Subject: Welding robot for our rental cells

We rent welding cells to small steel workshops for a fixed monthly fee, and every repair is at our cost. We need a six-axis arc welding robot on its own pedestal, 400 a year. Most of our call-outs today are for torch cables torn on fixtures and for damaged end stops. One technician with hand tools should be able to change a torch cable or an end stop on site without taking the arm down.

The robot must carry 6 kg at the tool face and hold it in any pose for as long as a weld takes. From the first axis to the wrist centre it should reach at least 1,400 mm. The first axis should swing through at least 300°. We need 150°/s on the three main axes, 300°/s on the wrist axes, and a return to the same point within ±0.1 mm.

There is no floor space beside it, so it also carries its 15 kg wire spool (300 mm across, 103 wide, 52 bore) and a 6 kg wire feed unit. All together it may weigh 350 kg.

Our floors have four M20 anchors on a 390 mm square, and the arm's mounting face must be 400 mm above them. The arm must also fit plates that we own, with four M16 threads on a 300 mm square. Our torches have a 45 mm spigot, six M4 screws on a 68 mm circle and a 4 mm pin. Their cable is 36 mm across in its sleeve and 20 mm without it. Supply is 220 V, and protection is IP54 against spatter and grinding dust.

We can pay €16,000 for the arm with its pedestal, spool holder, feed unit and torch, without the cabinet and welding source. You are a machine shop that buys in its castings. Please keep all tooling within €50,000, and plan for assembly by hand.

---

## What the brief asks of the joints

The hard case is the arm stretched level with 6 kg on it. I estimate 674 N m on the shoulder (J2) and 233 N m on the elbow (J3), both to be confirmed by weighing. Every kilogram at the elbow costs J2 another 9.81 × 0.635 = 6.2 N m.

The pedestal's hard case is J2 at its peak of 1,960 N m with the arm upright. If the moving mass acts 0.8 m above J2, the floor sees 1.96 × (1 + 0.89/0.8) = 4.1 kN m.

## Where cable, spool and motors go

| Choice | Taken | Rejected, and why |
|---|---|---|
| Torch cable | Over the forearm and down through a hollow wrist | Beside a solid wrist: at a bend of 3 diameters (108 mm), a half loop stands 2 × 108 + 36 = 252 mm out, where fixtures catch it |
| Wire spool | On the turret | On the elbow: 17.6 kg with its holder adds 110 N m, which uses up J2's rated 784 |
| Elbow drive | Motor and reducer on the J3 axis | Linkage from the shoulder: saves (3.1 + 3.8) × 6.2 = 43 N m, but adds rods and bearings to maintain |
| Shoulder relief | None; a reducer rated above the load | Balancing spring: another wearing part, and 674 is already under 784 |

J2 stands 170 mm ahead of J1, the lower arm is 635 long, and the wrist centre lies 720 ahead of J3 and 185 above it. Reach is 170 + 635 + √(720² + 185²) = 1,548 mm.

## Six drives

J1 to J3 use cycloidal reducers with their own angular contact bearings. J4 to J6 use hollow strain wave units, driven by belts. All six motors have brakes. For the wrist I take the load's centre 100 mm beyond the tool face and 100 mm off its axis, which is 282 mm from J5: 6 × 9.81 × 0.282 = 16.6 N m, plus about 5 for the wrist itself.

| Axis | Holding load, N m | Rated, N m | Motor × ratio, N m | Motor speed at full axis speed |
|---|---|---|---|---|
| J1 | acceleration only | 490 | 6.4 × 105 = 673 | 3,070 rpm at 175°/s |
| J2 | 674 | 784 | 6.4 × 171 = 1,094 | 4,990 at 175 |
| J3 | 233 | 245 | 2.4 × 137 = 329 | 4,220 at 185 |
| J4 | 22 | 70 | 1.27 × 83 = 106 | 4,580 at 330 |
| J5 | 22 | 25 | 0.64 × 75 = 48 | 4,500 at 360 |
| J6 | 6 | 24 | 0.64 × 58 = 37 | 5,780 at 600 |

The motors' rated speed is about 3,000 rpm, so full axis speed is for short moves between seams.

To save cost, J1 and J2 share one motor type and J5 and J6 another, one motor plate serves three axes, and no joint has a second encoder.

## A wrist with a hole through it

The 20 mm cable core needs the J6 axis to itself, so the J6 motor sits back in the forearm. Its belt turns a cross shaft on the J5 axis. A mitre pair, an upright shaft and a spur pair then drive the reducer's hollow input. A liner of 23 mm bore keeps the cable off the gears and the grease off the cable. The forearm is a fork, so the cable reaches the wrist between its tines.

The forearm's eight M6 screws bear on a steel ring. At 13 kN each they hold 8 × 13 × 0.15 × 24 = 374 N m by friction, against J4's peak of 210.

## Iron below, aluminium above

The 350 kg limit leaves room for iron in the base and turret, which carry the largest moments. The castings beyond the shoulder are aluminium, to spare J2. There are eight castings, so the tooling money allows about €6,000 each. That suits wooden patterns and sand cores, not steel dies.

| Pieces | Material | Process and what it asks |
|---|---|---|
| Base, turret | Ductile iron | Sand cast, milled; draft, and stock on the seats |
| Lower arm, elbow, forearm, wrist, side covers | Aluminium A356 | Sand cast, milled; cored hollows |
| Pedestal, gallows | Mild steel S235 | Laser-cut, sawn or bent, then welded; the pedestal's top is faced and reamed afterwards |
| Spool and feeder brackets, lids, motor plates | Mild steel S235 | Laser-cut, some bent; one thickness each |
| J1 gears, J6 reducer's gear | 16MnCr5 | Turned, hobbed, case-hardened |
| J6 shafts, with pinion and belt grooves | 42CrMo4 | Turned, toothed, keyseated, journals ground |
| J4 shaft, tubes, tool flange | C45 | Turned; the tubes' seal tracks hardened and ground |
| Carriers, J4 and J5 pulleys, cartridge | Aluminium 6061-T6 | Turned; belt grooves milled |

The pedestal's column is a 250 × 6 square tube. At 4.1 kN m over a corner it sees about 12 MPa, far below yield.

Motors, reducers, bearings, seals, belts, mitre gears, feed unit, torch and spool holder are bought.

## End stops that can be renewed

J1 has two steel dogs under the turret. Each meets a polyurethane pad on the base's lug with 1,225/0.183 = 6.7 kN at peak torque. J3 has a steel block on the lower arm, which takes 612/0.124 = 4.9 kN. Dogs and block unscrew from outside. A stop must bend before a casting cracks, so the block's tongue is only 7 mm thick. Pressed 8.5 mm above its foot, it folds at 44 × 7²/4 × 235/8.5 = 14,900 N. That puts about 100 MPa on the root of the elbow's front lug, and even untreated A356 bears some 160. A 14 mm tongue would stand four times as much and break the lug. The rear lug would still crack first: its root is a lopsided triangle, 23 mm wide at its face and 35 deep, whose inner corner would see about 300 MPa. Before release it must be made twice as wide, toward the J3 axis, which brings that to about 80. The wall behind the front lug is only 9 mm thick, so one tongue must be folded against each lug of a trial casting before release. J1's dogs are too short to bend: before release they need a neck that holds 6.7 kN but gives way before the base's lug. J2 stops on pads glued to two lugs cast on the turret, at 1,960/0.105 = 18.7 kN. That is 18,700/(34 × 14) = 39 MPa on a pad, and J1's see over 6,700/(18 × 12) = 31, because the round dogs don't press on their whole face: far more than 90 Shore A polyurethane bears for long, so these pads need a larger face, and the dogs a flat one to meet it, before release. A broken lug would cost the whole turret, so before release both must become steel blocks that unscrew and bend like J3's. The front one has no room for a screwed foot yet, because the junction box stands about 28 mm behind its face, and J3's foot is 68 long: the box's corner or the stop's place has to be worked out anew.

## Leads, grease and belts

Two looms of torsion cable loop once round the base's hollow, so about a metre of lead takes up J1's twist. They rise through the J1 tube. One goes on in a conduit inside the lower arm. The wrist leads part at a plug behind the feeder bracket, so a new J4 belt can be slipped over it. The supply bundle hangs from a spring balancer on a gallows. Each gear room in J1 to J3 and the wrist has a grease nipple and an outlet.

## Building and servicing it

1. Join turret, J1 reducer and base, and bolt them to the pedestal on two pins.
2. Add the J2 drive and the lower arm, then the elbow with its J3 and J4 drives.
3. Screw on the forearm through its front window; fit the wrist and its two cartridges.
4. Fit wrist motors, belts and leads; grease and close.
5. Mount torch, feeder, gallows and spool. Zero each axis with a 6 mm gauge.

The J5 and J6 belts lie under side covers with seven screws each. The J4 belt lies behind the elbow's rear plate.

## Check against the brief

| Target | Verdict |
|---|---|
| 6 kg held in any pose | To be tested: on estimated masses every axis is within its rating, but J3 by only 5% |
| Reach 1,400 mm | Met: 1,548 |
| J1 swing 300° | To be tested: 330° on the axis, but braking from full speed leaves at most 330 − 2 × 20 = 290°, so J1 must near its ends slowly; the supply bundle's slack too |
| 150 and 300°/s | To be tested: the gearing gives 175 and 330 at the slowest axes, but the motors then run above their rated speed |
| ±0.1 mm | To be tested |
| Spool and feed unit on board | Met: the turret carries the 300 × 103 mm spool on a 51.5 mm hub, the elbow the 6 kg feed unit |
| 350 kg | Met by estimate: 281 |
| Anchors, 400 mm height, 300 mm square, torch face | Met: 22 mm holes on 390; 20 + 357 + 23 = 400; 18 mm holes on 300; a 45 mm recess, six M4 on 68 and a 4 mm pin hole |
| 20 mm torch cable through the wrist | To be tested: the 20.5 mm grommets leave it only 0.5 mm |
| 220 V | Met: all six motors are 220 V types; the cabinet must supply 24 V for brakes and feeder |
| IP54 | Missed on the feeder, whose open louvres let dust in: it needs a closed case. The rest to be tested; O-rings, lip seals and gasketed covers serve it |
| Repair on site | Cable: access to be tested. Stops: met on J1 and J3, but for the cast lugs that the dogs and block meet; missed on J2, where only the pads can be renewed |
| €16,000, €50,000 tooling | Not costed: quotes for castings, patterns and bought units are still needed; served by sand castings, flat sheet, shared motors and single encoders |
| 400 a year, hand assembly | Processes suit it; labour not costed, and its hours have to be worked out |

Limits, and what stays open:

- With the torch cable on, J4 must stay within ±120°, so that the cable isn't drawn tight round the forearm. Repeated J5 moves should stay under 45° upward, because beyond that the cable bends too tightly. The controller must enforce both limits, and you have yet to tell us whether your seams allow them.
- With the lower arm upright, the balancer meets the J1 motor at about 105° of upward J3 travel. The controller must block this.
- The stops' metal holds peak torque, but not a run at full speed and reach. Soft limits and brakes must prevent one. But a soft limit fails with its encoder, so before release J1 to J3 need limit switches that cut the drives early enough for the brakes to slow the arm to what its stops can take. J1 can give up only (330 − 300)/2 = 15° at each end, but with an estimated 90 kg m² at full reach, even its peak torque needs 90 × 3.05²/(2 × 1,225) = 0.34 rad, or 20°, to stop it from 175°/s. Its switches must therefore trip earlier the faster it turns; braking distances are to be tested.
- The torch cable's slack bows out to the left of the forearm, so fixtures on that side must keep clear of it. That is how cables get torn today, so before release a sprung holder on the elbow must draw the slack up above the forearm; its travel has to be tested, its weight counts against J3's 5%, and its pull on the wrist against J5's spare 25 − 22 = 3 N m.
- The feeder on its 10 mm bracket rings at an estimated 15 Hz. How far that shakes the torch must be measured; if it spoils the ±0.1 mm or the seam, the bracket needs a brace.

The changes due before release aren't in the model yet: it still has J2's cast lugs, and it lacks J1 dogs made to bend before a casting cracks, the wider rear lug on the elbow, the limit switches on J1 to J3, the sprung holder for the torch cable, the larger pads on J1 and J2, the dogs' flat faces, and the closed feeder case.

design.py (build123d, millimetres) builds the pieces and their assembly, and ends with product, the parts list, where each made piece names the folder of its shop programs. Its other words: bodies: what moves as one, the first standing still; joins: how the copies of a body hold; joints: a tree, each at 0 in the pose drawn; couples: gears, screws, belts and cables; cables: drawn only; order: each copy with the way it comes from, and how far; show: about six seconds of the product at work; stands: false if it is held, hung or bolted down; mounted: what a wall, door or bench holds; in_place: wound, tied or threaded where it sits; carries: the load of its use; yearly: how many are made in a year; spec: the ratings, loads, sizes and flows of such a product; turn: leaves its place by turning; drives: what moves each axis; tools: tool points with their payload; unit: two parts of one bought reducer or screw. Part 1 of 5:

FILE: design.py
"""Six-axis arc welding robot, 6 kg, on its pedestal. The arm points to -y; its left side is +x."""
import math
from functools import cache
from typing import NamedTuple

from build123d import *


X, Y, Z = Vector(1, 0, 0), Vector(0, 1, 0), Vector(0, 0, 1)
CUT = Mode.SUBTRACT


class Servo(NamedTuple):
    """AC servo motor: flange face at z = 0, shaft up. stator, brake and length are measured back from the flange."""
    frame: float
    pilot: float
    pilot_h: float
    pcd: float
    screw: int
    flange: float
    stator: float
    brake: float
    length: float
    shaft: float
    shaft_length: float
    key: float


class Cycloid(NamedTuple):
    """Cycloidal reducer: output face at z = 0; nose, flange, seat and pilot follow toward the motor."""
    flange: float
    pcd: float
    count: int
    screw: int
    pilot: float
    output: float
    nose_z: float
    flange_z: float
    seat_z: float
    pilot_z: float
    length: float
    out_pcd: float
    out_count: int
    out_screw: int
    bore: float


class Wave(NamedTuple):
    """Hollow strain wave unit: its flange seats on z = 0, the output looks up, the input down."""
    flange: float
    thick: float
    pcd: float
    screw: int
    body: float
    depth: float
    out_z: float
    bore: float
    shaft: float
    output: float
    out_pcd: float
    out_count: int
    out_screw: int
    input: float
    in_pcd: float
    in_screw: int
    tail: float


# Axes
PEDESTAL_H = 400
SHOULDER_OUT, SHOULDER_UP = 170, 490
ARM_L, ELBOW_UP, FOREARM_L = 635, 185, 720
J1_TURNED, J5_BENT = 90, 90
J1_RANGE, J2_RANGE, J3_RANGE = 165, (-75, 135), (-135, 83)  # J3 tips the feeder past the lower arm's inner side; the controller keeps the gallows off the turret

# Catalogue units
MOTOR_2000 = Servo(130, 110, 6, 145, 8, 12, 100, 134, 175, 22, 57, 6)
MOTOR_750 = Servo(80, 70, 3, 90, 6, 8, 102, 138, 168, 19, 35, 6)
MOTOR_400 = Servo(60, 50, 3, 70, 5, 7, 120, 152, 180, 14, 30, 5)
MOTOR_200 = Servo(60, 50, 3, 70, 5, 7, 64, 96, 124, 14, 30, 5)
RV50 = Cycloid(222, 200, 8, 10, 182, 140, 10, 48, 72, 86, 90, 115, 9, 10, 72)
RV80 = Cycloid(189, 175, 16, 8, 160, 140, 14, 24, 48, 64, 74, 90, 8, 12, 38)
RV25 = Cycloid(133, 123, 16, 5, 113, 94, 10, 20, 40, 55, 62, 70, 9, 8, 33)
WAVE32 = Wave(147, 11, 132, 5, 115, 32.5, 25, 36, 44, 97, 72, 12, 5, 54, 45, 4, 39.5)
WAVE25 = Wave(115, 9, 102, 4, 90, 27.5, 21, 29, 35, 76, 57, 12, 4, 42, 35.5, 3, 33.5)
WAVE20 = Wave(95, 8, 84, 3, 74, 25.5, 19, 21, 26, 62, 46, 8, 4, 34, 27.5, 3, 31.5)
RV50_RATIO, RV80_RATIO, RV25_RATIO, WAVE_RATIOS = 32.54, 171, 137, {"J4": 50, "J5": 50, "J6": 30}
J1_BEARING, J4_BEARING, J5_BEARING, CROSS_BEARING, UPRIGHT_BEARING = (80, 100, 10), (60, 95, 18), (45, 58, 7), (10, 22, 6), (10, 19, 5)  # bore, outside, width
J1_SEAL, J4_SEAL, J4_LINER_SEAL, J6_SEAL = (50, 65, 8), (60, 100, 10), (34, 45, 7), (27, 37, 7)
MOTOR_RING, J3_MOTOR_RING, BASE_RING, TUBE_RING, OUTPUT_RING = (110, 2), (70, 1.5), (76, 2), (50, 2), (42, 2)  # O-rings: bore, cord
J6_REDUCER_RING, WRIST_RING = (90, 1.5), (100, 1.5)
WASHERS, EARTH_WASHER = {16: (17, 30, 3), 12: (13, 24, 2.5), 8: (8.4, 16, 1.6)}, (5.3, 10, 1)
PLUG_D, PLUG_L, GLAND_D, LEAD_BORE = 14, 10, 32, 26  # drain plugs; the thread and the bore of glands and grommets
POWER_D, SIGNAL_D, LARGE_POWER_D = 7, 4.5, 9  # the motors' and encoders' leads

# Shop standards
DRAFT, LEAD_IN, PLAY, TIGHT, SLIDE = 1.5, 0.5, 0.06, 0.02, 0.02  # draft angle, chamfer, pilot clearance, press fit, play of a bearing's floating ring
SQUEEZE, OVERSIZE = 0.25, 0.3  # of an O-ring's cord; of a rubber part over its bore
PITCH, FINE = {3: 0.5, 4: 0.7, 5: 0.8, 6: 1, 8: 1.25, 10: 1.5, 12: 1.75, 14: 1.5, 16: 2, 32: 1.5}, (14, 32)
CLEAR = {3: 3.4, 4: 4.5, 5: 5.5, 6: 6.6, 8: 9, 10: 11, 12: 13.5, 16: 18}
COARSE = {3: 3.6, 4: 4.8}  # ISO 273, for screws far apart or round a pilot
HEAD = {3: (5.5, 2.5), 4: (7, 3), 5: (8.5, 4), 6: (10, 5), 8: (13, 6), 10: (16, 8), 12: (18, 10), 16: (24, 14)}  # across, key

# End stops: bonded polyurethane buffers hold the drives' peak torques. J1 has two steel dogs under the turret's rim, J2 two cast lugs that meet the lower arm's edges, J3 a steel block on the lower arm
BUFFER, DOG_BUFFER, OVERRUN = (34, 14, 8), (18, 12, 5), 3  # wide, high, thick; degrees from the range's end to the buffer
STOP_FOOT, STOP_TONGUE, STOP_AHEAD = (68, 44, 12), (7, 14), 47  # the J3 block: along the swing, across it, high; its tongue's thickness and height, and the tongue's place ahead of the arm's middle
STOP_SCREW_AT, STOP_KEY = (-8, 11), (18, 40, 3)  # a tenon under its screws takes the shear
GAUGE = 6

# Pedestal
PLATE_T, TOP_T, TOP_PLATE, COLUMN, COLUMN_WALL = 20, 23, 376, 250, 6  # the top plate is faced, tapped and reamed after welding
FLOOR_PLATE, ANCHOR_SQUARE, ANCHOR_D = 460, 390, 22
DOWEL, DOWEL_AT, DOWEL_SUNK = (12, 30), Vector(150, 122), 20  # a round dowel places the base, and a diamond pin across from it clocks it
DIAMOND_D, DIAMOND_LAND = 11.97, 2.5  # its head takes up 0.12 of error in the holes' distance

# Base, from its mounting face
BOLT_SQUARE, DRUM_R, DRUM_H, BASE_WALL = 300, 171, 172, 11
FOOT_H, FOOT_R, FOOT_W, RIB_H, RIB_T, BOLT_SEAT = 32, 252, 84, 62, 11, 30
BOX_X, BOX_W, BOX_H, BOX_FRAME = 270, 220, 150, 12
BOX_MOUTH = (172, 104)
DECK_Z, J1_FACE_Z, J1_SCREW_Z = (88, 105), 102, 80
DECK_RIBS, DECK_RIB_T, DECK_RIB = 12, 11, [(91, 104), (163, 104), (163, 165), (150, 165)]  # they brace the deck against the drum, clear of the J1 reducer
LID_Z, LID_X, LID_SIZE, LID_T, LID_WINDOW = 153, 233, (66, 176), 2, (52, 144)
PANEL_T, PANEL_SIZE, PLUG_Z, PLUG_CUTOUT, PLUG_HOLES = 4, (212, 142), (104, 48), (82, 35), (103, 32)
STOP_R, DOG_D, DOG_H, DOG_ROUND, DOG_SPIGOT = 183, 24, 14, 4, (16, 8)  # the dogs stand a gauge apart; their spigots
J1_LUG, J1_PLINTH = (163, 196, 14), (56, 7)  # the lug that the dogs meet: from, to, thick; the width and height of its foot
DRAIN_Z, DRAIN_R, DRAIN_RIB, EYE_AT = 91, 31, 24, Vector(142, 182.5, 16)  # the grease's way out under the J1 reducer; threads for four lifting eyes
CLIP_D, CLIP_WALL, CLIP_LEG, CLIP_R, CLIP_ANGLE = 21, 2, 17, 126, 36  # the two looms hang in clips under the deck
CELL_D, CELL_L, CELL_X, CELL_Y, STRAP_T, STRAP_W, STRAP_FOOT = 26, 50, 231, -28, 1, 24, 13
PAD_T, PAD_GAP, EARTH_AT, EARTH_BOSS = 3, 2, Vector(232, 54, 11), 20  # the cells' foam pad, free and squeezed
BOARD_SIZE, BOARD_Y, BOARD_HOLES, BOARD_PLUGS, STANDOFF_H = (48, 52), 43, (39, 43), (8, 12, -14), 15
TUBE_D, TUBE_BORE, TUBE_TOP, TUBE_FLANGE, TUBE_PCD = 50, 44, 242, (84, 5), 70

# Turret, from the base's mounting face
DISC_R, DISC_Z, DOME_R, DOME_Z, DOME_STEP, TURRET_WALL = 196, (174, 206), (160, 169), 253, -55, 10  # the dome is wider behind its step
SHOULDER_R, SHOULDER_X, J2_MOTOR_X, J2_FACE_X, J2_PAD = 113, -76, 6, -92, 134
PILLAR = [(-170, 200, 0), (-247, 430, 0), (-170, 490, 0), (-72, 541, 0), (38, 325, 60), (38, 200, 0)]  # from the side
PILLAR_X, PILLAR_EDGE, PILLAR_FOOT = (-68, 3), 9, 6  # its flanks under the shoulder; the radius of its edges, and of the blend at its foot
WING_X, WING_FLANK, WING_TOP, WING_SLOPE, WING_ROUND = 142, [(50, -176), (142, -38)], 412, 0.3, 40  # to the left it spreads in a wedge, which ends in the spool bracket's pad
POCKET_Y, POCKET_Z = -150, (231, 372)
POCKET = [(-50, POCKET_Z[0]), (31, POCKET_Z[0]), (2, POCKET_Z[1]), (-50, POCKET_Z[1])]  # its mouth, from the front
JUNCTION, JUNCTION_X = [(-62, 200), (-144, 296, 12), (-144, 327, 12), (37, 327, 12), (37, 200)], -180
JUNCTION_COVER, COVER_T = [(-68, 214), (-138, 296), (-138, 321), (32, 321), (32, 214)], 2
JUNCTION_WINDOW = [(-74, 252), (-114, 296), (-114, 304), (14, 304), (14, 252)]
J2_LUG, J2_LUG_X = (38, 46, 10), -104  # the lugs that stop J2: long, thick at the root and at the end; where they end
GLAND_AT, LEADS_AT, LEADS_WAY = Vector(-138, -98, 322), Vector(84, -45, WING_TOP - 84 * WING_SLOPE), Vector(WING_SLOPE, 0, 1).normalized()
J1_MODULE, J1_WHEEL, J1_PINION, J1_GEAR_Z, J1_MOTOR_Z, CHAMBER_Z = 2, 84, 26, (196, 214), 255, 226
J1_MOTOR_Y = J1_MODULE * (J1_WHEEL + J1_PINION) / 2
SLEEVE_TOP, SLEEVE_BORE, SLEEVE_PCD = 96, 54, 63
SPOOL_AT, SPOOL_D, SPOOL_W, SPOOL_X, GUARD_R = Vector(150, 110, 505), 300, 103, 45, 180
BRACKET_T, BRACKET_R, GUIDE_Y, GUIDE_Z, GUIDE_X = 8, 12, 400, (530, 600), 280

# Lower arm, from the J2 axis
ARM_HUB_R, ARM_SWEEP, ARM_PARTING, ARM_WALL = (113, 88), (2400, 1100), -96, 7  # sweep: radius of the front and back edges
ARM_HUB_X = ((-118, -80), (-100, -62))  # the inner faces are milled with the seats, 2 clear of the reducers' cases
ARM_OUTER, ARM_INNER = ((-167, 125), (-152, 520)), ((-84, 0), (-68, ARM_L))
ARM_RECESS = ((116, -103.5), (96, -88))
ARM_RAMPS = (112, 290, 380, 495)  # heights between which the inner wall thins and swells again
J2_STOP_R, J3_STOP_R, J2_ZERO_R, J3_ZERO_R = 105, 124, 103, 96
J3_FACE_X, J3_HUB_D, STOP_PAD, STOP_PAD_AT = -70, 164, (84, 80), Vector(-66, -18, 521)  # the J3 stop's pad runs into the hub, which is milled round above it

# Elbow, from the J3 axis
ELBOW_R, NECK_X, NECK_EDGE, ELBOW_FACE_X, J3_MOTOR_X = 82, (-27, 30), 3, -30, 33
TAIL_Y, TAIL_Z = 114, 74
NECK = [(-54, -60), (-238, 106), (-238, 140), (-34, 140), (-34, TAIL_Z), (TAIL_Y, TAIL_Z, 6), (74, -24)]
TAIL_FRAME, TAIL_FRAME_X = [(-24, 62, 3), (-24, TAIL_Z - 2, 3), (TAIL_Y - 8, TAIL_Z - 2, 4), (86, 18, 6), (63, 18, 6), (63, 62, 8)], 54  # it stands round the J3 motor, and widens the tail for the feeder bracket's pad
TAIL_PAD_X, TAIL_PAD_Y, TAIL_PAD_Z, MOTOR_PAD_D = (-22, 52), (36, 96), 77, 120
NECK_RIBS, NECK_RIB_T = [(-X, Vector(-26, -86, -19), Vector(-26, -222, 104), 25), (X, Vector(29, -46, 46), Vector(29, -58, 104), 16)], 9  # the wall's side, foot, head, height
NECK_POCKET = [(-215, 68), (-96, 68), (-96, 20), (-86, -22), (-110, -50)]
BARREL_R, BARREL_Y, BARREL_WALL = 100, (-274, -25), 8
EAR_X, EAR_H, EAR_Y, EAR_RIM, EAR_FLOOR = 204, 94, -73, 9, -62
STOP_LUG_X, LUG_ROOT, ZERO_LUG, BARREL_SEAM = -51, 78, (30, 116, -26), 28  # zero lug: width, reach, its face toward the arm
ELBOW_GLAND, ELBOW_LEADS = Vector(-94, -205, 125), Vector(94, -205, 125)
GALLOWS_Y, GALLOWS_Z, GALLOWS_FOOT, GALLOWS_HOLES = -135, 303, (84, 94, 8), (62, 72)
GALLOWS_TUBE, GALLOWS_WALL, GALLOWS_TOP, GALLOWS_ARM, GALLOWS_RISE, BALANCER_AT = 40, 2, 750, 718, 4, 690
LOOP_WIRE, LOOP_R, LOOP_LEG = 4, 8, 16  # the loop under the gallows' end
SHACKLE_WIRE, SHACKLE_JAW, SHACKLE_L, BALANCER_HOLE, BALANCER_L = 4, 8, 16, 10, 150
FEEDER_X, FEEDER_Y, FEEDER_Z, FEEDER_T, SHELF_X = (-64, 112), (22, 290), (247, 467), 10, -44  # the bracket's thickness
RISER_X, RISER_Y, RISER_BEND = 138, (6, 72), 12  # the feeder bracket's upright: its outer face, its edges, the radius of its bends
FINGER_Y, FINGER_Z = -210, (100, 124, 137)  # it runs forward under the J4 motor and shields the leads: its end; its lower edge, and its upper edge under the belt case and ahead of it
J4_SEAT_Y, J4_CARRIER, J4_CARRIER_PCD, J4_END_Y, J4_BEARING_Y = -81, (152, 180, 8), 166, -280, -243
J4_PCD, REAR_T, LINER_D, J4_WINDOW, J4_FLOAT = 48, 3, (J4_LINER_SEAL[0], 29), (66, 62), 0.3
COUPLING, COUPLING_AT, COUPLING_L = (27, 36), Vector(RISER_X - FEEDER_T, -160, 118), (36, 30)  # parts the J5 and J6 leads behind the feeder bracket

# Forearm and wrist, from the wrist centre
FORK_R, FORK_IN, FORK_OUT, FORK_ROOT, FORK_WEB, FORK_RIM = 64, 70, 88, 212, 77, 8
TINE_BOSS = (94, 2.5)  # inside the right tine
FORK_WRAP, FORK_WAIST = 110, 22  # the round end runs so many degrees to each side, and its tangents so far
FORK = [(200, 55, 900), (330, 49, 400), (436, 31, 22), (439, 0, 100), (435, -64, 22), (372, -87, 80), (238, -95, 250), (130, -73, 300)]
FORK_SCREWS = [(44, 60), (215, 60), (420, 40), (424, -70), (243, -100), (30, -60)]  # each lies on the rim, nearest to this point
FORK_TOOLING = [(240, 32), (320, 29), (260, -73), (350, -70)]  # tooling holes under the covers
SIDE_COVER_H, SIDE_COVER_WALL, SIDE_COVER_SEAT = 19, 4, 8
HUB_R, HUB_Y, HUB_BORE, WINDOW_D, LEAD_HOLES = 47, (426, 443), 36, 66, [(5, 7), (12, 2)]
HUB_SPOT, HUB_RING, HUB_DOWEL = (62, 2), (37, 60, 4), (6, 20)  # the hub's screws bear on a steel ring in a milled seat, and a dowel clocks it on the J4 shaft
PLATE_SIZE, PLATE_SLOTS, MOTOR_PLATE_T, PLATE_X, WRIST_MOTOR_Z, MOTOR_WINDOW = (94, 72), [(-40, 0), (40, 19), (40, -19)], 5, 68, -22, (68, 66)
CARTRIDGE_X, J5_FACE_X, J5_CARRIER, J5_CARRIER_PCD, CARTRIDGE, CARTRIDGE_PCD = 79, 38, (96, 111, 4), 104, (60, 84, 4), 72
RING_R, RING_Z, J6_SEAT_Z = 67, (-111, -74), -124
LOBE, LOBE_SCREW = [(-30, -52), (-RING_R - 1, -30, 10), (-RING_R - 2, 0, 100), (-RING_R - 1, 30, 10), (-30, 52)], (-61, 22)  # round the J6 pinion
CHEEK_R, CHEEK_X, COLUMN_R, COLUMN_X, WRIST_BORE = 46, (23, 39.5), 37, (-66, -22), 55
J6_WHEEL, J6_PINION, J6_GEAR_Z, J6_CHAMBER_Z, UPRIGHT_TOP = 52, 36, (-93, -82), -80, -30  # module 1
UPRIGHT_X = -(J6_WHEEL + J6_PINION) / 2
MITRE_MODULE, MITRE_TEETH, MITRE_HUB, MITRE_Z = 1.25, 20, 18, (9.5, 23.5)  # from the apex
MITRE_SHIM, SPACER_PIN_Z, WRIST_DRAIN_Z = 0.5, -50, -103
MITRE_KEY, MITRE_KEY_Z, MITRE_KEY_SUNK, MITRE_KEYWAY = (3, 10), 17.5, 1.8, 1.4  # DIN 6885 A 3 x 3 x 10
MITRE_WASHER, MITRE_SCREW_L = (4.3, 13, 2), 12  # an end screw, set in thread lock, clamps each gear with its bearings' inner rings
GREASE_WAY, GREASE_WAY_D = (-38, 16), 10  # one on each side of the pinion's bearings
CAP_W, CAP_CLIP, CAP_GROOVE, CAP_EDGE = 6, (58, 2), 2.15, 3  # DIN 472, 55 x 2
FLANGE_D, FLANGE_Z, FLANGE_PCD, FLANGE_RECESS, MOUNT_D, MOUNT_L = 97, -164, 68, 45, 78, 36
TORCH_BEND = 24

# Toothed belts, 5 mm pitch and 9 wide
BELT_PITCH, BELT_W, BELT_LAND, BELT_BACK, GROOVE_DEPTH, GROOVE_W = 5, 9, 0.57, 1.17, 2.2, 3.4
BELT_TOOTH = [(0.58, 1.94), (1.07, 1.6), (1.4, 0.97), (1.5, 0)]
MOTOR_TEETH, J4_TEETH, J5_TEETH, J6_TEETH = 24, 40, 36, 32
J4_LOOP, J5_LOOP, J6_LOOP = 90, 176, 140
BELT_UP, PULLEY_W = 24, 13  # the belt's middle over the motor's flange; width of a driven pulley
J4_MOTOR_UP = 15


# ---------------------------------------------------------------- helpers

class Holes(NamedTuple):
    """Drilled holes that start at the points and run along way. Kinds: plain, through, tap, tap through, ream, ream through."""
    points: list
    way: Vector
    d: float
    depth: float
    kind: str = "through"


class Seat(NamedTuple):
    """A round, flat-bottomed bore or spot face. A fit has a lead-in; cored is the hole that the casting already has."""
    at: Vector
    way: Vector
    d: float
    depth: float
    fit: bool = False
    cored: float = 0


class Notch(NamedTuple):
    """A milled notch for the zero gauge. It is sunk along way, and its middle runs from at by run."""
    at: Vector
    way: Vector
    run: Vector
    depth: float


def ring_seat(at, way, size, on_pilot=True):
    """The counterbore in which an O-ring is squeezed under a flange. A pilot centres the ring, or else the wall does."""
    bore, cord = size
    return Seat(at, way, bore + (2.7 if on_pilot else 2) * cord, (1 - SQUEEZE) * cord)


def pilot_behind(counterbore, d, depth, cored=0):
    """A pilot bore that begins at the counterbore's floor; depth counts from the face."""
    return Seat(counterbore.at + counterbore.way * counterbore.depth, counterbore.way, d, depth - counterbore.depth, True, cored)


def stop_key(plane, play=0):
    """The outline of the J3 stop block's tenon, or of its pocket."""
    width, length, _ = STOP_KEY
    return outline(oblong(width - play, length - play, STOP_SCREW_AT[0]), plane, (width - play) / 2)


def j3_lug_face(side):
    """The line on the elbow that the J3 stop's front (-1) or rear (1) buffer meets squarely, as its point at a given distance along the lower arm."""
    across, angle = side * (STOP_TONGUE[0] / 2 + BUFFER[2]) - STOP_AHEAD, 270 - J3_RANGE[side < 0] + side * OVERRUN
    return lambda r: tuple(Vector(r, across).rotate(Axis.Z, angle))[:2]


def sweep_centre(side):
    """The centre of the lower arm's front (-1) or back (1) edge, which touches both hubs."""
    a, b = (ARM_SWEEP[side > 0] + r for r in ARM_HUB_R)
    along = (a * a - b * b + ARM_L ** 2) / (2 * ARM_L)
    return Vector(side * math.sqrt(a * a - along * along), along)


def facing(at, way):
    across = Y if abs(way.X) > 0.9 else X
    return Plane(origin=at, x_dir=across - way * across.dot(way), z_dir=way)


def ring(centre, way, pcd, count, start=0):
    plane = facing(centre, way)
    return [plane.from_local_coords(Vector(pcd / 2, 0).rotate(Axis.Z, start + 360 * k / count)) for k in range(count)]


def corners(centre, way, u, v):
    return [facing(centre, way).from_local_coords((a * u / 2, b * v / 2)) for a, b in ((1, 1), (-1, 1), (-1, -1), (1, -1))]


def oblong(width, height, u=0, v=0):
    return [(u + a * width / 2, v + b * height / 2) for a, b in ((1, 1), (-1, 1), (-1, -1), (1, -1))]


def outline(points, plane=Plane.XY, radius=0):
    """A face through the points. Its corners take the radius, or the third number of their point."""
    turns = []
    for before, point, after in zip(points[-1:] + points[:-1], points, points[1:] + points[:1]):
        r, corner = point[2] if len(point) > 2 else radius, Vector(*point[:2])
        u, v = ((Vector(*p[:2]) - corner).normalized() for p in (before, after))
        half = math.acos(u.dot(v)) / 2
        turns.append([corner + u * (r / math.tan(half)), corner + (u + v).normalized() * (r / math.sin(half) - r), corner + v * (r / math.tan(half))] if r else [corner])
    edges = []
    for turn, following in zip(turns, turns[1:] + turns[:1]):
        if len(turn) > 1:
            edges.append(Edge.make_three_point_arc(*turn))
        if (following[0] - turn[-1]).length > 1e-6:
            edges.append(Edge.make_line(turn[-1], following[0]))
    return plane * Face(Wire(edges))


def disc(at, way, d):
    return Face(Wire.make_circle(d / 2, facing(at, way)))


def inset(points, by):
    """The points of a clockwise outline, with their radii, moved inward."""
    out = []
    for before, point, after in zip(points[-1:] + points[:-1], points, points[1:] + points[:1]):
        u, v = (Vector(*point[:2]) - Vector(*before[:2])).normalized(), (Vector(*after[:2]) - Vector(*point[:2])).normalized()
        moved = Vector(*point[:2]) + (u + v).cross(Z) * (by / (1 + u.dot(v)))
        out.append((moved.X, moved.Y, point[2] and point[2] + math.copysign(by, u.cross(v).Z)))
    return out


def pull(face, way, length, draft=0, mode=Mode.ADD):
    """Extrudes the face along way, narrowing by the draft."""
    return extrude(face if face.normal_at().dot(way) > 0 else -face, amount=length, taper=draft, mode=mode)


def rod(at, way, d, length, draft=0, mode=Mode.ADD):
    return pull(disc(at, way, d), way, length, draft, mode)


def spin(profile, at=Vector(), way=Z, mode=Mode.ADD):
    """Revolves (radius, height) points about way."""
    plane = facing(at, way)
    return revolve(outline(profile, Plane(at, plane.x_dir, -plane.y_dir)), Axis(at, way), mode=mode)


def blend(builder, radius, where=lambda middle: True):
    """Rounds the edges that the last feature has made."""
    fillet([e for e in builder.edges(Select.NEW) if where(e.center())], radius)


def gusset(start, end, way, height, thick):
    """A cast rib on a wall that looks along way. It rises from nothing at start to its height at end."""
    wall, length = Plane(start, end - start, way), (end - start).length
    with BuildPart(mode=Mode.PRIVATE) as rib:
        pull(outline(oblong(length, thick, length / 2), wall), way, height, DRAFT)
        pull(outline([(0, 0), (length, 0), (length, height)], Plane(start + wall.y_dir * thick, wall.x_dir, -wall.y_dir)), -wall.y_dir, 2 * thick, mode=Mode.INTERSECT)
    add(rib.part)


def tube(bore, outside, low, high):
    return [(bore / 2, low), (outside / 2, low), (outside / 2, high), (bore / 2, high)]


def broken(profile, size=LEAD_IN):
    """A turned profile (anticlockwise) with its square outer corners chamfered."""
    out = []
    for before, point, after in zip(profile[-1:] + profile[:-1], profile, profile[1:] + profile[:1]):
        corner = Vector(*point)
        u, v = Vector(*before) - corner, Vector(*after) - corner
        if point[0] and u.cross(v).Z < 0 and abs(u.dot(v)) < 1e-6 and min(u.length, v.length) > 2.4 * size:
            out += [(p.X, p.Y) for p in (corner + u.normalized() * size, corner + v.normalized() * size)]
        else:
            out.append(point)
    return out


def tap_drill(d):
    return round(d - PITCH[d] + 0.01, 1)


def machine(features):
    """Cuts seats and notches into the part that is being built, and then all holes."""
    holes = []
    for f in features:
        if isinstance(f, Notch):
            r, end = GAUGE / 2, f.run.length + GAUGE / 2
            pull(outline([(-r, -r), (end, -r), (end, r), (-r, r)], Plane(f.at, f.run, f.way), r), f.way, f.depth, mode=CUT)
            continue
        r = f.d / 2
        if isinstance(f, Seat):
            mouth = [(r + LEAD_IN, 0), (r, LEAD_IN)] if f.fit else [(r, 0)]
            spin([(0, 0), *mouth, (r, f.depth), (0, f.depth)], f.at, f.way, CUT)
            continue
        end = [(r, f.depth), (0, f.depth + (0 if "through" in f.kind else 0.6 * r))]
        if f.kind == "tap":
            core, floor = tap_drill(f.d) / 2, f.depth + 3 * PITCH[f.d]
            end = [(r, f.depth), (core, f.depth), (core, floor), (0, floor + 0.6 * core)]
        hole = spin([(0, 0), (r, 0), *end], mode=Mode.PRIVATE)
        holes += [facing(p, f.way).location * hole for p in f.points]
    if holes:
        add(holes, mode=CUT)


def threads(*holes):
    return [{"male": False, "d": h.d, "pitch": PITCH[h.d], "from": p, "to": p + h.way * h.depth} for h in holes for p in h.points]


def shifted(points, by):
    return [p + by for p in points]


def gear_outline(module, teeth):
    """Involute teeth of 20 degrees with 0.05 modules of backlash; one tooth lies on +x."""
    pitch = module * teeth / 2
    base, root, tip = pitch * math.cos(math.radians(20)), pitch - 1.25 * module, pitch + module
    involute = lambda r: math.sqrt(max((r / base) ** 2 - 1, 0)) - math.acos(min(base / r, 1))
    half = lambda r: (math.pi / 2 - 0.05) / teeth + involute(pitch) - involute(r)
    flank = [(r, half(r)) for r in (pitch - 0.9 * module, pitch - 0.35 * module, pitch + 0.3 * module, tip)]
    foot = (root, flank[0][1] + 0.22 * module / root)
    edges = []
    for k in range(teeth):
        at = lambda p, side, step=0: Vector(p[0], 0).rotate(Axis.Z, math.degrees(side * p[1]) + 360 * (k + step) / teeth)
        edges += [Edge.make_line(at(foot, -1), at(flank[0], -1)), Edge.make_spline([at(p, -1) for p in flank]), Edge.make_line(at(flank[-1], -1), at(flank[-1], 1)),
                  Edge.make_spline([at(p, 1) for p in flank[::-1]]), Edge.make_line(at(flank[0], 1), at(foot, 1)), Edge.make_line(at(foot, 1), at(foot, -1, 1))]
    return Face(Wire(edges))


def pitch_radius(teeth):
    return teeth * BELT_PITCH / (2 * math.pi)


def belt_span(teeth, loop):
    """Distance between a driven pulley and the motor's, for a belt of so many teeth."""
    step = pitch_radius(teeth) - pitch_radius(MOTOR_TEETH)
    free = (loop - (teeth + MOTOR_TEETH) / 2) * BELT_PITCH
    return (free + math.sqrt(free ** 2 - 8 * step ** 2)) / 4


def cut_grooves(teeth, low, high):
    """Round-bottomed belt grooves in the part that is being built; one lies on +x."""
    floor = pitch_radius(teeth) - BELT_LAND - GROOVE_DEPTH
    groove = outline([(floor, -GROOVE_W / 2, GROOVE_W / 2), (floor + 4, -GROOVE_W / 2), (floor + 4, GROOVE_W / 2), (floor, GROOVE_W / 2, GROOVE_W / 2)], Plane.XY.offset(low))
    extrude([groove.rotate(Axis.Z, 360 * k / teeth) for k in range(teeth)], amount=high - low, dir=Z, mode=CUT)


def folded(path, thick, radius, plane):
    """The section of a sheet that is bent at right angles: it lies to the left of the path."""
    ways = [(Vector(*b) - Vector(*a)).normalized() for a, b in zip(path, path[1:])]
    near, far = [], []
    for point, before, after in zip(path, [None, *ways], [*ways, None]):
        bent = before is not None and after is not None
        left = bent and before.cross(after).Z > 0
        across = Vector(*point) + sum((Z.cross(w) for w in (before, after) if w is not None), Vector()) * thick
        near.append((*point, bent * (radius + thick * left)))
        far.append((across.X, across.Y, bent * (radius + thick * (not left))))
    return outline(near + far[::-1], plane)


# ---------------------------------------------------------------- places that follow from the sizes

J2_AT = Vector(0, -SHOULDER_OUT, SHOULDER_UP)  # in the turret
J3_AT = Z * ARM_L  # in the lower arm
J4_AT = Z * ELBOW_UP  # in the elbow
J1_MOTOR_AT = Vector(0, J1_MOTOR_Y, J1_MOTOR_Z)
J2_SEAT_X = J2_FACE_X + RV80.seat_z
J4_MOTOR_AT = J4_AT + Vector(math.sqrt(belt_span(J4_TEETH, J4_LOOP) ** 2 - J4_MOTOR_UP ** 2), EAR_FLOOR, J4_MOTOR_UP)
J5_MOTOR_AT = Vector(PLATE_X, math.sqrt(belt_span(J5_TEETH, J5_LOOP) ** 2 - WRIST_MOTOR_Z ** 2), WRIST_MOTOR_Z)
J6_MOTOR_AT = Vector(-PLATE_X, math.sqrt(belt_span(J6_TEETH, J6_LOOP) ** 2 - WRIST_MOTOR_Z ** 2), WRIST_MOTOR_Z)
J5_SEAT_X = J5_FACE_X + WAVE20.out_z
J4_FACE_Y = J4_SEAT_Y - WAVE32.out_z
J6_FACE_Z = J6_SEAT_Z - WAVE25.out_z
BELT_X = PLATE_X + BELT_UP


def plate_screws(motor_at, way):
    return [facing(motor_at, way).from_local_coords(p) for p in PLATE_SLOTS]


# ---------------------------------------------------------------- base

BASE_BOLTS = corners(Z * BOLT_SEAT, Z, BOLT_SQUARE, BOLT_SQUARE)
J1_OUTPUT_SCREWS = ring(Z * J1_SCREW_Z, Z, RV50.out_pcd, RV50.out_count)
TUBE_SCREWS = ring(Z * J1_SCREW_Z, Z, TUBE_PCD, 4, 45)
PANEL_AT = Vector(BOX_X, 0, BOX_H / 2)
PANEL_SCREWS = corners(PANEL_AT, X, 194, 124) + [PANEL_AT + Y * 97, PANEL_AT - Y * 97]
LID_SCREWS = corners(Vector(LID_X, 0, LID_Z), Z, 50, 162)
DOWELS = [DOWEL_AT, -DOWEL_AT]
J1_DRAIN_AT = Vector(2 - DRUM_R, 0, DRAIN_Z)
CLIPS, CLIP_SCREWS = ([Vector(r, 0, DECK_Z[0]).rotate(Axis.Z, side * CLIP_ANGLE) for side in (-1, 1)] for r in (CLIP_R, CLIP_R - CLIP_LEG))
TUBE_RING_SEAT, BASE_RING_SEAT = ring_seat(Z * J1_SCREW_Z, Z, TUBE_RING), ring_seat(Z * J1_FACE_Z, -Z, BASE_RING, False)
BASE_CUTS = {
    "under": [Holes(shifted(BASE_BOLTS, -Z * BOLT_SEAT), Z, CLEAR[16], BOLT_SEAT),
              pilot_behind(TUBE_RING_SEAT, TUBE_D, J1_FACE_Z - J1_SCREW_Z, 44), Holes(J1_OUTPUT_SCREWS, Z, CLEAR[10], J1_FACE_Z - J1_SCREW_Z), Holes(TUBE_SCREWS, Z, 4, 10, "tap")],
    "top": [Seat(Z * DECK_Z[1], -Z, RV50.output + PLAY, DECK_Z[1] - J1_FACE_Z, True, 44), *[Seat(p + Z * (FOOT_H - BOLT_SEAT), -Z, 34, FOOT_H - BOLT_SEAT) for p in BASE_BOLTS],
            Holes(LID_SCREWS, -Z, 5, 12, "tap through")],
    "end": [Holes(PANEL_SCREWS, -X, 5, BOX_FRAME + 1, "tap through"), Holes([EARTH_AT - Z * EARTH_AT.Z], Z, 5, EARTH_AT.Z, "tap through"),
            Holes(CLIP_SCREWS, Z, 5, 10, "tap")],
    "drain": [Holes([J1_DRAIN_AT], X, tap_drill(PLUG_D), 120, "plain"), Holes([J1_DRAIN_AT], X, PLUG_D, PLUG_L + 3, "tap"), Holes([J1_DRAIN_AT + X * 120], X, 7, -J1_DRAIN_AT.X - 120 - DRAIN_R, "plain"),
              Holes([Vector(-DRAIN_R, 0, J1_FACE_Z)], -Z, 6, J1_FACE_Z - DRAIN_Z, "plain")],
    "eyes": [Holes([Vector(x, side * EYE_AT.Y, EYE_AT.Z) for x in (-EYE_AT.X, EYE_AT.X)], -Y * side, 10, 17, "tap") for side in (-1, 1)],
    "datums": [Holes(DOWELS, Z, DOWEL[0] + TIGHT, 16, "ream"), Holes([Vector(-DRUM_R, 0, DRUM_H - 8)], X, GAUGE, 13, "ream through")],
    "rings": [TUBE_RING_SEAT, BASE_RING_SEAT]}


@cache
def base_skin():
    with BuildPart() as skin:
        spin([(0, 0), (DRUM_R, 0), (DRUM_R - 4, DRUM_H, 3), (DRUM_R - 11, DRUM_H, 3), (DRUM_R - 13, DECK_Z[1], 6), (0, DECK_Z[1])])
        with BuildPart(mode=Mode.PRIVATE) as brace:
            pull(outline(oblong(DRUM_R, DECK_RIB_T, DRUM_R / 2), Plane.XY.offset(DECK_Z[1] - 1)), Z, DRUM_H - DECK_Z[1], DRAFT)
            pull(outline(DECK_RIB, Plane.XZ.offset(-10)), -Y, 20, mode=Mode.INTERSECT)
        add([brace.part.rotate(Axis.Z, 360 * (k + 0.5) / DECK_RIBS) for k in range(DECK_RIBS)])
        with BuildPart(mode=Mode.PRIVATE) as box:
            pull(outline([(84, -142), (146, -BOX_W / 2, 60), (BOX_X + 20, -BOX_W / 2), (BOX_X + 20, BOX_W / 2), (146, BOX_W / 2, 60), (84, 142)]), Z, BOX_H, DRAFT)
            fillet([e for e in box.edges().group_by(Axis.Z)[-1] if abs(e.center().Y) > 50], 8)
            pull(outline(oblong(74, 180, 234), Plane.XY.offset(BOX_H), 6), Z, LID_Z - BOX_H, 10)
            pull(outline(oblong(40, J1_PLINTH[0], STOP_R - 8), Plane.XY.offset(BOX_H), 4), Z, J1_PLINTH[1], 5)
            rod(Z * DECK_Z[0], Z, 2 * DRUM_R - 16, 100, mode=CUT)
            pull(outline(oblong(400, 400), Plane.YZ.offset(BOX_X)), X, 40, mode=CUT)
        add(box.part)
        pull(outline(oblong(J1_LUG[1] - J1_LUG[0], J1_LUG[2], sum(J1_LUG[:2]) / 2), Plane.XY.offset(BOX_H), 2), Z, DRUM_H - BOX_H - 1, DRAFT)
        with BuildPart(mode=Mode.PRIVATE) as foot:
            half = FOOT_W / 2
            pull(outline([(160, -half - 2), (FOOT_R - 32, -half, 8), (FOOT_R, -10, 8), (FOOT_R, 10, 8), (FOOT_R - 32, half, 8), (160, half + 2)]), Z, FOOT_H, 2)
            for side in (-1, 1):
                rib = pull(outline(oblong(62, RIB_T, 189, side * (half - 7)), Plane.XY.offset(FOOT_H)), Z, RIB_H - FOOT_H, 2, Mode.PRIVATE)
                add(rib & pull(outline([(150, FOOT_H - 1), (220, FOOT_H - 1), (166, RIB_H - 1), (150, RIB_H - 1)], Plane.XZ.offset(-60)), -Y, 120, mode=Mode.PRIVATE))
        add([foot.part.rotate(Axis.Z, 45 + 90 * k) for k in range(4)])
        mirror(pull(outline([(160, 100), (196, 100), (184, 130), (160, 130)]), Z, FOOT_H, 2), Plane.XZ)  # webs between the box and its feet
    return skin.part


@cache
def base_room():
    """The hollow under the deck, and the connector box that opens into it."""
    with BuildPart() as room:
        pull(outline(oblong(BOX_W - 21, BOX_H - 17, 0, BOX_H / 2 - 0.5), Plane.YZ.offset(100), 8), X, BOX_X - BOX_FRAME - 100)
        rod(Z * (DECK_Z[0] - 8), Z, 2 * DRUM_R - 6, 100, mode=CUT)
        pull(outline(oblong(*BOX_MOUTH, 0, BOX_H / 2), Plane.YZ.offset(BOX_X - 20), 10), X, 30)
        spin([(0, -5), (DRUM_R - BASE_WALL, -5), (DRUM_R - BASE_WALL - 3, DECK_Z[0], 8), (78, DECK_Z[0], 4), (72, J1_SCREW_Z), (0, J1_SCREW_Z)])
        pull(outline(oblong(100, DRAIN_RIB, -118), Plane.XY.offset(J1_SCREW_Z)), Z, 10, -5, CUT)
        rod(EARTH_AT, -Z, EARTH_BOSS, 5, -5, CUT)
    return room.part


def make_base():
    with BuildPart() as base:
        add(base_skin())
        add(base_room(), mode=CUT)
        pull(outline(oblong(*LID_WINDOW, CELL_X), Plane.XY.offset(LID_Z), 6), -Z, 16, mode=CUT)
        for side in (-1, 1):  # flats for the lifting eyes
            pull(outline(oblong(400, 10, 0, side * (EYE_AT.Y + 5))), Z, FOOT_H + 4, mode=CUT)
        machine(sum(BASE_CUTS.values(), []))
    return base.part


# ---------------------------------------------------------------- turret

J1_CASE_SCREWS = ring(Z * DISC_Z[0], Z, RV50.pcd, RV50.count, 22.5)
J1_MOTOR_SCREWS = ring(J1_MOTOR_AT, Z, MOTOR_2000.pcd, 4, 45)
J2_CASE_SCREWS = ring(J2_AT + X * J2_SEAT_X, X, RV80.pcd, RV80.count)
J2_MOTOR_SCREWS = ring(J2_AT + X * J2_MOTOR_X, X, MOTOR_2000.pcd, 4, 45)
DOGS = [Vector(side * (DOG_D + GAUGE) / 2, -STOP_R, DISC_Z[0]) for side in (-1, 1)]
DOG_SCREWS = shifted(DOGS, Z * DOG_SPIGOT[1])
JUNCTION_SCREWS = [Vector(JUNCTION_X, y, z) for y, z in ((-64, 222), (-130, 300), (-50, 314), (24, 314), (24, 222))]
WING_SCREWS = corners(Vector(WING_X, -4, 298), X, 34, 44)
J1_PORTS = [Vector(side * 74, 46, DOME_Z - 2) for side in (1, -1)]  # grease nipple and vent
J2_PORT = J2_AT + Vector(PILLAR_X[1], -74, 0)
J2_VENT_WAY = Z.rotate(Axis.X, 1.5 * 360 / RV80.count)  # it passes midway between two of the case screws
J2_VENT = J2_AT - X * 22 + J2_VENT_WAY * (SHOULDER_R - 1)
J2_CHAMBER_X, J1_BEARING_Z = J2_FACE_X + RV80.length + 2, CHAMBER_Z - J1_BEARING[2] - 0.5
J1_RING_SEAT, J2_RING_SEAT = ring_seat(J1_MOTOR_AT, -Z, MOTOR_RING), ring_seat(J2_AT + X * J2_MOTOR_X, -X, MOTOR_RING)
TURRET_CUTS = {
    "under": [Seat(Z * DISC_Z[0], Z, RV50.pilot + PLAY, J1_BEARING_Z - DISC_Z[0], True, 94), Seat(Z * J1_BEARING_Z, Z, J1_BEARING[1] + SLIDE, CHAMBER_Z - J1_BEARING_Z, True, 44), Seat(Z * CHAMBER_Z, Z, J1_SEAL[1], J1_SEAL[2], True, 44),
              Seat(Z * (CHAMBER_Z + J1_SEAL[2]), Z, TUBE_D + 4, 16, cored=44), Holes(J1_CASE_SCREWS, Z, 10, 19, "tap"), Holes(DOG_SCREWS, Z, 8, 13, "tap")],
    "dogs": [Seat(p, Z, *DOG_SPIGOT) for p in DOGS],
    "top": [pilot_behind(J1_RING_SEAT, MOTOR_2000.pilot + PLAY, 7), Seat(J1_MOTOR_AT - Z * 7, -Z, 60, 64), Holes(J1_MOTOR_SCREWS, -Z, 8, 16, "tap"), Seat(GLAND_AT + Z * 5, -Z, 54, 5)],
    "right": [Seat(J2_AT + X * SHOULDER_X, X, RV80.flange + 6, J2_SEAT_X - SHOULDER_X, cored=154), Seat(J2_AT + X * J2_SEAT_X, X, RV80.pilot + PLAY, J2_CHAMBER_X - J2_SEAT_X, True, 104),
              Holes(J2_CASE_SCREWS, X, 8, 19, "tap"), Holes(JUNCTION_SCREWS, X, 5, 9, "tap"), Holes([J2_AT + Vector(SHOULDER_X, 0, -J2_ZERO_R)], X, GAUGE, 12, "ream")],
    "left": [pilot_behind(J2_RING_SEAT, MOTOR_2000.pilot + PLAY, J2_MOTOR_X - J2_CHAMBER_X, 104), Holes(J2_MOTOR_SCREWS, -X, 8, 15, "tap"),
             Holes([J2_PORT], -X, 6, J2_PORT.X - J2_CHAMBER_X, "tap through"), Holes(WING_SCREWS, -X, 10, 20, "tap through"), Holes([Vector(DISC_R, 0, sum(DISC_Z) / 2)], -X, 6, 10)],  # the last airs the hollow under the disc
    "jig": [Holes([GLAND_AT], -Z, GLAND_D, 14, "tap through"), Holes([LEADS_AT], -LEADS_WAY, GLAND_D, 14), Holes(shifted(J1_PORTS, Z), -Z, 6, DOME_Z - CHAMBER_Z + 2, "tap through")],
    "vent": [Holes([J2_VENT + J2_VENT_WAY], -J2_VENT_WAY, 6, 10, "tap"), Holes([J2_VENT], -J2_VENT_WAY, 4, SHOULDER_R - RV80.pilot / 2)],
    "rings": [J1_RING_SEAT, J2_RING_SEAT]}


def both_ways(face, back, forth, draft=DRAFT, way=X):
    """Drafts the face away from the parting on both sides."""
    pull(face, -way, back, draft)
    pull(face, way, forth, draft)


def j2_buffer_plane(side):
    """The drafted face of the turret's front (-1) or rear (1) lug, on which the buffer meets the lower arm's edge squarely."""
    centre, sweep = sweep_centre(side), ARM_SWEEP[side > 0]
    way = Vector(-side * math.sqrt(sweep ** 2 - (centre.Y - J2_STOP_R) ** 2), J2_STOP_R - centre.Y) / sweep
    at, way = (Vector(0, v.X, v.Y).rotate(Axis.X, J2_RANGE[side < 0] - side * OVERRUN) for v in (centre + way * (sweep - BUFFER[2]), way))
    along = way.cross(X)
    return Plane(J2_AT + at + X * (J2_LUG_X + 1 + BUFFER[1] / 2), along, way.rotate(Axis(Vector(), along), -DRAFT))


def j2_lug(side):
    """A cast knee on the pillar's right flank."""
    face, (length, root_thick, end_thick) = j2_buffer_plane(side), J2_LUG
    root = Plane(face.origin + face.y_dir * ((PILLAR_X[0] + PILLAR_EDGE - face.origin.X) / face.y_dir.X), face.x_dir, -X)
    height = root.origin.X - J2_LUG_X
    with BuildPart(mode=Mode.PRIVATE) as lug:
        pull(outline(oblong(length, root_thick, 0, root_thick / 2), root, 4), -X, height, DRAFT)
        pull(outline([(0, -1), (height, -1), (height, end_thick, 10), (0, root_thick)], Plane(root.origin - root.x_dir * length, -X, -root.x_dir)), root.x_dir, 2 * length, mode=Mode.INTERSECT)
    return lug.part

def wing(less=0):
    """The pillar's left half, or with less, the room in it. Its pad has a double wall for the spool bracket's screws."""
    (x0, y0), (x1, y1) = WING_FLANK
    run, end = (y1 - y0) / (x1 - x0), WING_X - 2 * less
    flank = lambda x: y0 + (x - x0) * run + less * math.hypot(1, run)
    with BuildPart(mode=Mode.PRIVATE) as half:
        pull(outline(inset(PILLAR, less), Plane.YZ), X, end, DRAFT)
        pull(outline([(0, 190), (end, 190), (end, WING_TOP - less - WING_SLOPE * end, WING_ROUND - less), (0, WING_TOP - less)], Plane.XZ.offset(-60)), -Y, 360, mode=Mode.INTERSECT)
        pull(outline([(0, flank(0)), (end, flank(end)), (end, 60), (0, 60)], Plane.XY.offset(190)), Z, 240, mode=Mode.INTERSECT)
        fillet([e for e in creases(half.part) if e.center().X > 1 and e.center().Z > DISC_Z[1] + 10], PILLAR_EDGE)
    return half.part


def creases(part):
    """The edges at which two faces meet at an angle."""
    normals = {}
    for face in part.faces():
        for edge in face.edges():
            normals.setdefault(edge, []).append(face.normal_at(edge @ 0.5))
    return [edge for edge, pair in normals.items() if pair[0].dot(pair[-1]) < 0.99]


def stepped(profile):
    """Revolves the profile, a function of the dome's radius and rise: wider and 1 higher behind the dome's step than ahead of it."""
    with BuildPart(mode=Mode.PRIVATE) as drum:
        spin(profile(DOME_R[1], 1))
        pull(outline([(0, DOME_STEP - 100), (200, DOME_STEP + 24), (200, -220), (-200, -220), (-200, DOME_STEP + 24)], Plane.XY.offset(190)), Z, 80, mode=CUT)
        spin(profile(DOME_R[0], 0))
    add(drum.part)


@cache
def turret_skin():
    with BuildPart() as skin:
        spin([(0, DISC_Z[0]), (DISC_R, DISC_Z[0]), (DISC_R, DISC_Z[1], 7), (0, DISC_Z[1] + 6)])
        stepped(lambda r, up: [(0, 200), (r + 1, 200), (r - 1, DOME_Z - 5 + up, PILLAR_EDGE), (0, DOME_Z - 1 + up)])
        with BuildPart(mode=Mode.PRIVATE) as pillar:
            pull(outline(PILLAR, Plane.YZ), -X, -PILLAR_X[0], DRAFT)
            fillet([e for e in pillar.edges().group_by(Axis.X)[0] if DISC_Z[1] < e.center().Z < 440], PILLAR_EDGE)
            pull(outline(PILLAR, Plane.YZ), X, PILLAR_X[1], DRAFT)
        add([pillar.part, wing()])
        blend(skin, PILLAR_FOOT, lambda p: p.Z < DOME_Z + 5)
        stepped(lambda r, _: [(r - 4, 202), (r + 14, 202), (r + 14, DISC_Z[1] - 1), (r + 0.5, DISC_Z[1] + 2, PILLAR_FOOT), (r - 3, DISC_Z[1] + 18), (r - 4, DISC_Z[1] + 18)])  # the cove at the dome's foot
        with BuildPart(mode=Mode.PRIVATE) as box:
            add(pillar.part)
            pull(outline(JUNCTION, Plane.YZ), -X, -JUNCTION_X - 3, 1.2)
            blend(box, PILLAR_FOOT - 1, lambda p: p.Z > 201 and p.X < PILLAR_X[0] / 2 and p.Y < 20)
            pull(outline(JUNCTION_COVER, Plane.YZ.offset(JUNCTION_X + 3), 8), -X, 3, 3)
        add(box.part)
        spin([(0, SHOULDER_X), (SHOULDER_R - 2, SHOULDER_X, 2), (SHOULDER_R, PILLAR_X[1], 3), (0, PILLAR_X[1])], J2_AT, X)
        pull(outline(oblong(J2_PAD, J2_PAD), facing(J2_AT + X * PILLAR_X[1], X), 12), X, J2_MOTOR_X - PILLAR_X[1], 8)
        add([j2_lug(side) for side in (-1, 1)])
        with BuildPart(mode=Mode.PRIVATE) as pad:
            both_ways(outline([(30, 200), (30, 270), (J1_MOTOR_Y + 71, 270), (J1_MOTOR_Y + 71, 200)], Plane.YZ), 68, 68)
            fillet([e for e in pad.edges() if e.center().Y > J1_MOTOR_Y + 60 and abs(e.center().X) > 60], 8)
            pull(outline(oblong(200, 400), Plane.XY.offset(J1_MOTOR_Z)), Z, 30, mode=CUT)
        add(pad.part)
    return skin.part


@cache
def turret_rooms():
    """The pillar's hollow, which a web parts into the cable room and the pocket in its front; the hollow under the disc; the grease channel over the centre gear. But for the pocket"""
    wall, (sill, lintel), floor = TURRET_WALL, POCKET_Z, DOME_Z - 5
    with BuildPart() as pillar:
        pull(outline(inset(PILLAR, wall), Plane.YZ), -X, -PILLAR_X[0] - wall, DRAFT)
        add(wing(wall))
        pull(outline(oblong(400, 100, -100, 500), Plane.YZ.offset(-100)), X, 300, mode=CUT)
        pull(outline(oblong(400, 100, -100, WING_TOP - wall + 50), Plane.YZ.offset(PILLAR_X[1] - wall)), X, 100, mode=CUT)
        rod(J2_AT + X * (J2_MOTOR_X + 4), -X, 2 * (SHOULDER_UP - lintel), 100, mode=CUT)
        front = POCKET_Y + wall
        pull(outline([(-260, 180), (-260, sill), (POCKET_Y, sill, 6), (POCKET_Y, 420), (front, 420), (front, floor, 6), (60, floor), (60, 180)], Plane.YZ.offset(-100)), X, 300, mode=CUT)
        pull(outline(POCKET, Plane.XZ.offset(-POCKET_Y), 6), -Y, 110)
        pull(outline([(-90, floor), (-132, 297), (-132, 316), (27, 316), (27, floor)], Plane.YZ.offset(JUNCTION_X + 14), 6), X, 114)
        pull(outline(JUNCTION_WINDOW, Plane.YZ.offset(JUNCTION_X - 10), 3), X, 60)
    with BuildPart() as under:
        top, (front, rear) = floor - wall, (r - wall for r in DOME_R)
        spin([(113, 160), (DISC_R - 8, 160), (DISC_R - 9, 198, 5), (front + 1, 199, 4), (front, top, 5), (104, top, 5), (104, 204, 4), (112, 199, 4)])
        with BuildPart(mode=Mode.PRIVATE) as wider:
            spin([(120, 190), (rear + 1, 190), (rear, top, 5), (120, top)])
            split(bisect_by=Plane.XZ.offset(-DOME_STEP - wall), keep=Keep.BOTTOM)
        add(wider.part)
        pull(outline([(-50, 190), (-50, 207), (-77, top), (23, top), (23, 190)], Plane.YZ.offset(JUNCTION_X + 14), 4), X, 46)  # under the junction box
        rod(Vector(0, J1_MOTOR_Y, 150), Z, 78, 100, mode=CUT)
        pull(outline(oblong(130, 140, 0, J1_MOTOR_Y), Plane.XY.offset(top - 4)), Z, 30, mode=CUT)
        pull(outline([(-57, -120), (-57, -163), (42, -163), (70, -120)], Plane.XY.offset(190), 6), Z, sill - wall - 190)
        pull(outline(oblong(160, 40, 0, POCKET_Y + wall - 20), Plane.XY.offset(sill - wall)), Z, 30, mode=CUT)
        pull(outline(oblong(2 * DOG_D + GAUGE + 4, 50, 0, -STOP_R - 11), Plane.XY.offset(150), 10), Z, 52, mode=CUT)
    with BuildPart() as channel:
        spin([(58, J1_BEARING_Z - 4), (88, J1_BEARING_Z - 4), (87, CHAMBER_Z, 4), (59, CHAMBER_Z, 4)])
    return pillar.part, under.part, channel.part


def make_turret():
    with BuildPart() as turret:
        add(turret_skin())
        add(list(turret_rooms()), mode=CUT)
        machine(sum(TURRET_CUTS.values(), []))
    return turret.part


# ---------------------------------------------------------------- lower arm

J2_OUTPUT_SCREWS = ring(X * J2_FACE_X, X, RV80.out_pcd, RV80.out_count)
J3_OUTPUT_SCREWS = ring(J3_AT + X * J3_FACE_X, X, RV25.out_pcd, RV25.out_count)
ARM_HUBS = list(zip((Vector(), J3_AT), ARM_HUB_R, ARM_HUB_X, ARM_RECESS, (J2_FACE_X, J3_FACE_X), (RV80, RV25), (J2_OUTPUT_SCREWS, J3_OUTPUT_SCREWS)))
STOP_PLANE = facing(Vector(STOP_PAD_AT.X, 0, ARM_L - J3_STOP_R), X)
STOP_SCREWS = [STOP_PLANE.from_local_coords((STOP_SCREW_AT[0], side * STOP_SCREW_AT[1], -STOP_KEY[2])) for side in (-1, 1)]
ARM_DRAINS = [at + X * floor for at, _, _, (_, floor), *_ in ARM_HUBS]
ARM_CUTS = {
    "inner": [f for at, _, (_, inner), (_, floor), face, unit, screws in ARM_HUBS
              for f in (Seat(at + X * inner, -X, unit.output + PLAY, inner - face, True), Holes(screws, -X, CLEAR[unit.out_screw], face - floor))],
    "stop": [Holes(STOP_SCREWS, -X, 8, 19, "tap")],
    "zero": [Holes([Vector(ARM_HUB_X[0][0], 0, -J2_ZERO_R)], X, GAUGE, ARM_HUB_X[0][1] - ARM_HUB_X[0][0], "ream through"), Holes([J3_AT + Vector(STOP_PAD_AT.X, 0, -J3_ZERO_R)], -X, GAUGE, 14, "ream")],
    "jig": [Holes(ring(at + X * inner, X, pcd, 2), -X, *size)  # sunk tooling holes
            for (at, _, (outer, inner), *_), pcd in zip(ARM_HUBS, (164, 132)) for size in ((CLEAR[6], inner - outer), (13, 7, "plain"))],
    "outer": [f for at, _, (outer, _), (d, floor), face, _, _ in ARM_HUBS for f in (Seat(at + X * outer, X, d, floor - outer), Holes([at + X * floor], X, PLUG_D, face - floor, "tap through"))],
    "rings": [ring_seat(at + X * face, -X, OUTPUT_RING, False) for at, _, _, _, face, _, _ in ARM_HUBS]}


def arm_outline(less=0):
    """The two hubs and the hollow sweeps that touch them, on the parting."""
    hubs, sides = [(Vector(), ARM_HUB_R[0] - less), (Vector(0, ARM_L), ARM_HUB_R[1] - less)], []
    for side, sweep in zip((-1, 1), ARM_SWEEP):
        centre = sweep_centre(side)
        low, high = (at + (centre - at).normalized() * r for at, r in hubs)
        sides.append((low, centre + ((low + high) / 2 - centre).normalized() * (sweep + less), high))
    front, back = sides
    arcs = [front, (front[2], (0, ARM_L + hubs[1][1]), back[2]), back[::-1], (back[0], (0, -hubs[0][1]), front[0])]
    return Plane.YZ.offset(ARM_PARTING) * Face(Wire([Edge.make_three_point_arc(*arc) for arc in arcs]))


def arm_block(less, round_outer, round_inner):
    with BuildPart() as block:
        both_ways(arm_outline(less), 90, 40, 2)
        for (a, b), way, radius in ((ARM_OUTER, -1, round_outer), (ARM_INNER, 1, round_inner)):
            normal = Vector(b[1] - a[1], 0, a[0] - b[0]).normalized() * way
            split(bisect_by=Plane(Vector(a[0], 0, a[1]) - normal * less, z_dir=normal), keep=Keep.BOTTOM)
            fillet(block.faces().filter_by(GeomType.PLANE).sort_by(Axis.X)[-1 if way > 0 else 0].edges(), radius)
    return block.part


@cache
def arm_skin():
    with BuildPart() as skin:
        add(arm_block(0, 24, 7))
        pull(outline(oblong(*STOP_PAD, STOP_PAD_AT.Y, STOP_PAD_AT.Z), Plane.YZ.offset(ARM_PARTING), 12), X, STOP_PAD_AT.X - ARM_PARTING, 3)
        blend(skin, 2.5)
        for at, radius, (_, inner), *_ in ARM_HUBS:
            rod(at + X * ARM_PARTING, X, 2 * radius - 8, inner - ARM_PARTING, 3)
    return skin.part


@cache
def arm_room():
    """The way for the conduit, and the scoops through which it enters and leaves. Where a scoop opens the box, the inner wall swells to the hub's thickness."""
    (low, _), (high, _) = ARM_HUB_X
    with BuildPart() as room:
        add(arm_block(ARM_WALL, 17, 4))
        pull(outline([(low, 0), (low, ARM_RAMPS[0], 60), (-60, ARM_RAMPS[1]), (-60, ARM_RAMPS[2]), (high, ARM_RAMPS[3], 60), (high, ARM_L), (-200, ARM_L), (-200, 0)], Plane.XZ.offset(-150)), -Y, 300, mode=Mode.INTERSECT)
        pull(outline([(low, -130), (low, 62, 60), (-142, 104, 120), (-180, 140), (-180, -130)], Plane.XZ.offset(-150)), -Y, 300)
        pull(outline([(high, ARM_L + 100), (high, 566, 80), (-130, 519, 30), (-180, 512), (-180, ARM_L + 100)], Plane.XZ.offset(-150)), -Y, 300)
    return room.part


def make_lower_arm():
    with BuildPart() as arm:
        add(arm_skin())
        add(arm_room(), mode=CUT)
        spin(tube(J3_HUB_D, J3_HUB_D + 20, 0, 10), J3_AT + X * STOP_PAD_AT.X, X, CUT)
        pull(stop_key(STOP_PLANE), -X, STOP_KEY[2], mode=CUT)
        machine(sum(ARM_CUTS.values(), []))
    return arm.part


# ---------------------------------------------------------------- elbow

J3_CASE_SCREWS = ring(X * ELBOW_FACE_X, X, RV25.pcd, RV25.count)
J3_MOTOR_SCREWS = ring(X * J3_MOTOR_X, X, MOTOR_750.pcd, 4, 45)
J3_PORT = Vector(J3_MOTOR_X, -52, 0)
J3_FRONT_LUG, J3_REAR_LUG = j3_lug_face(-1), j3_lug_face(1)
J3_LUGS = [[J3_FRONT_LUG(J3_STOP_R - 21), J3_FRONT_LUG(J3_STOP_R + 19), (-142, 72), (-112, 72)], [J3_REAR_LUG(J3_STOP_R - 21), J3_REAR_LUG(J3_STOP_R + 2), (64, TAIL_Z - 3)]]
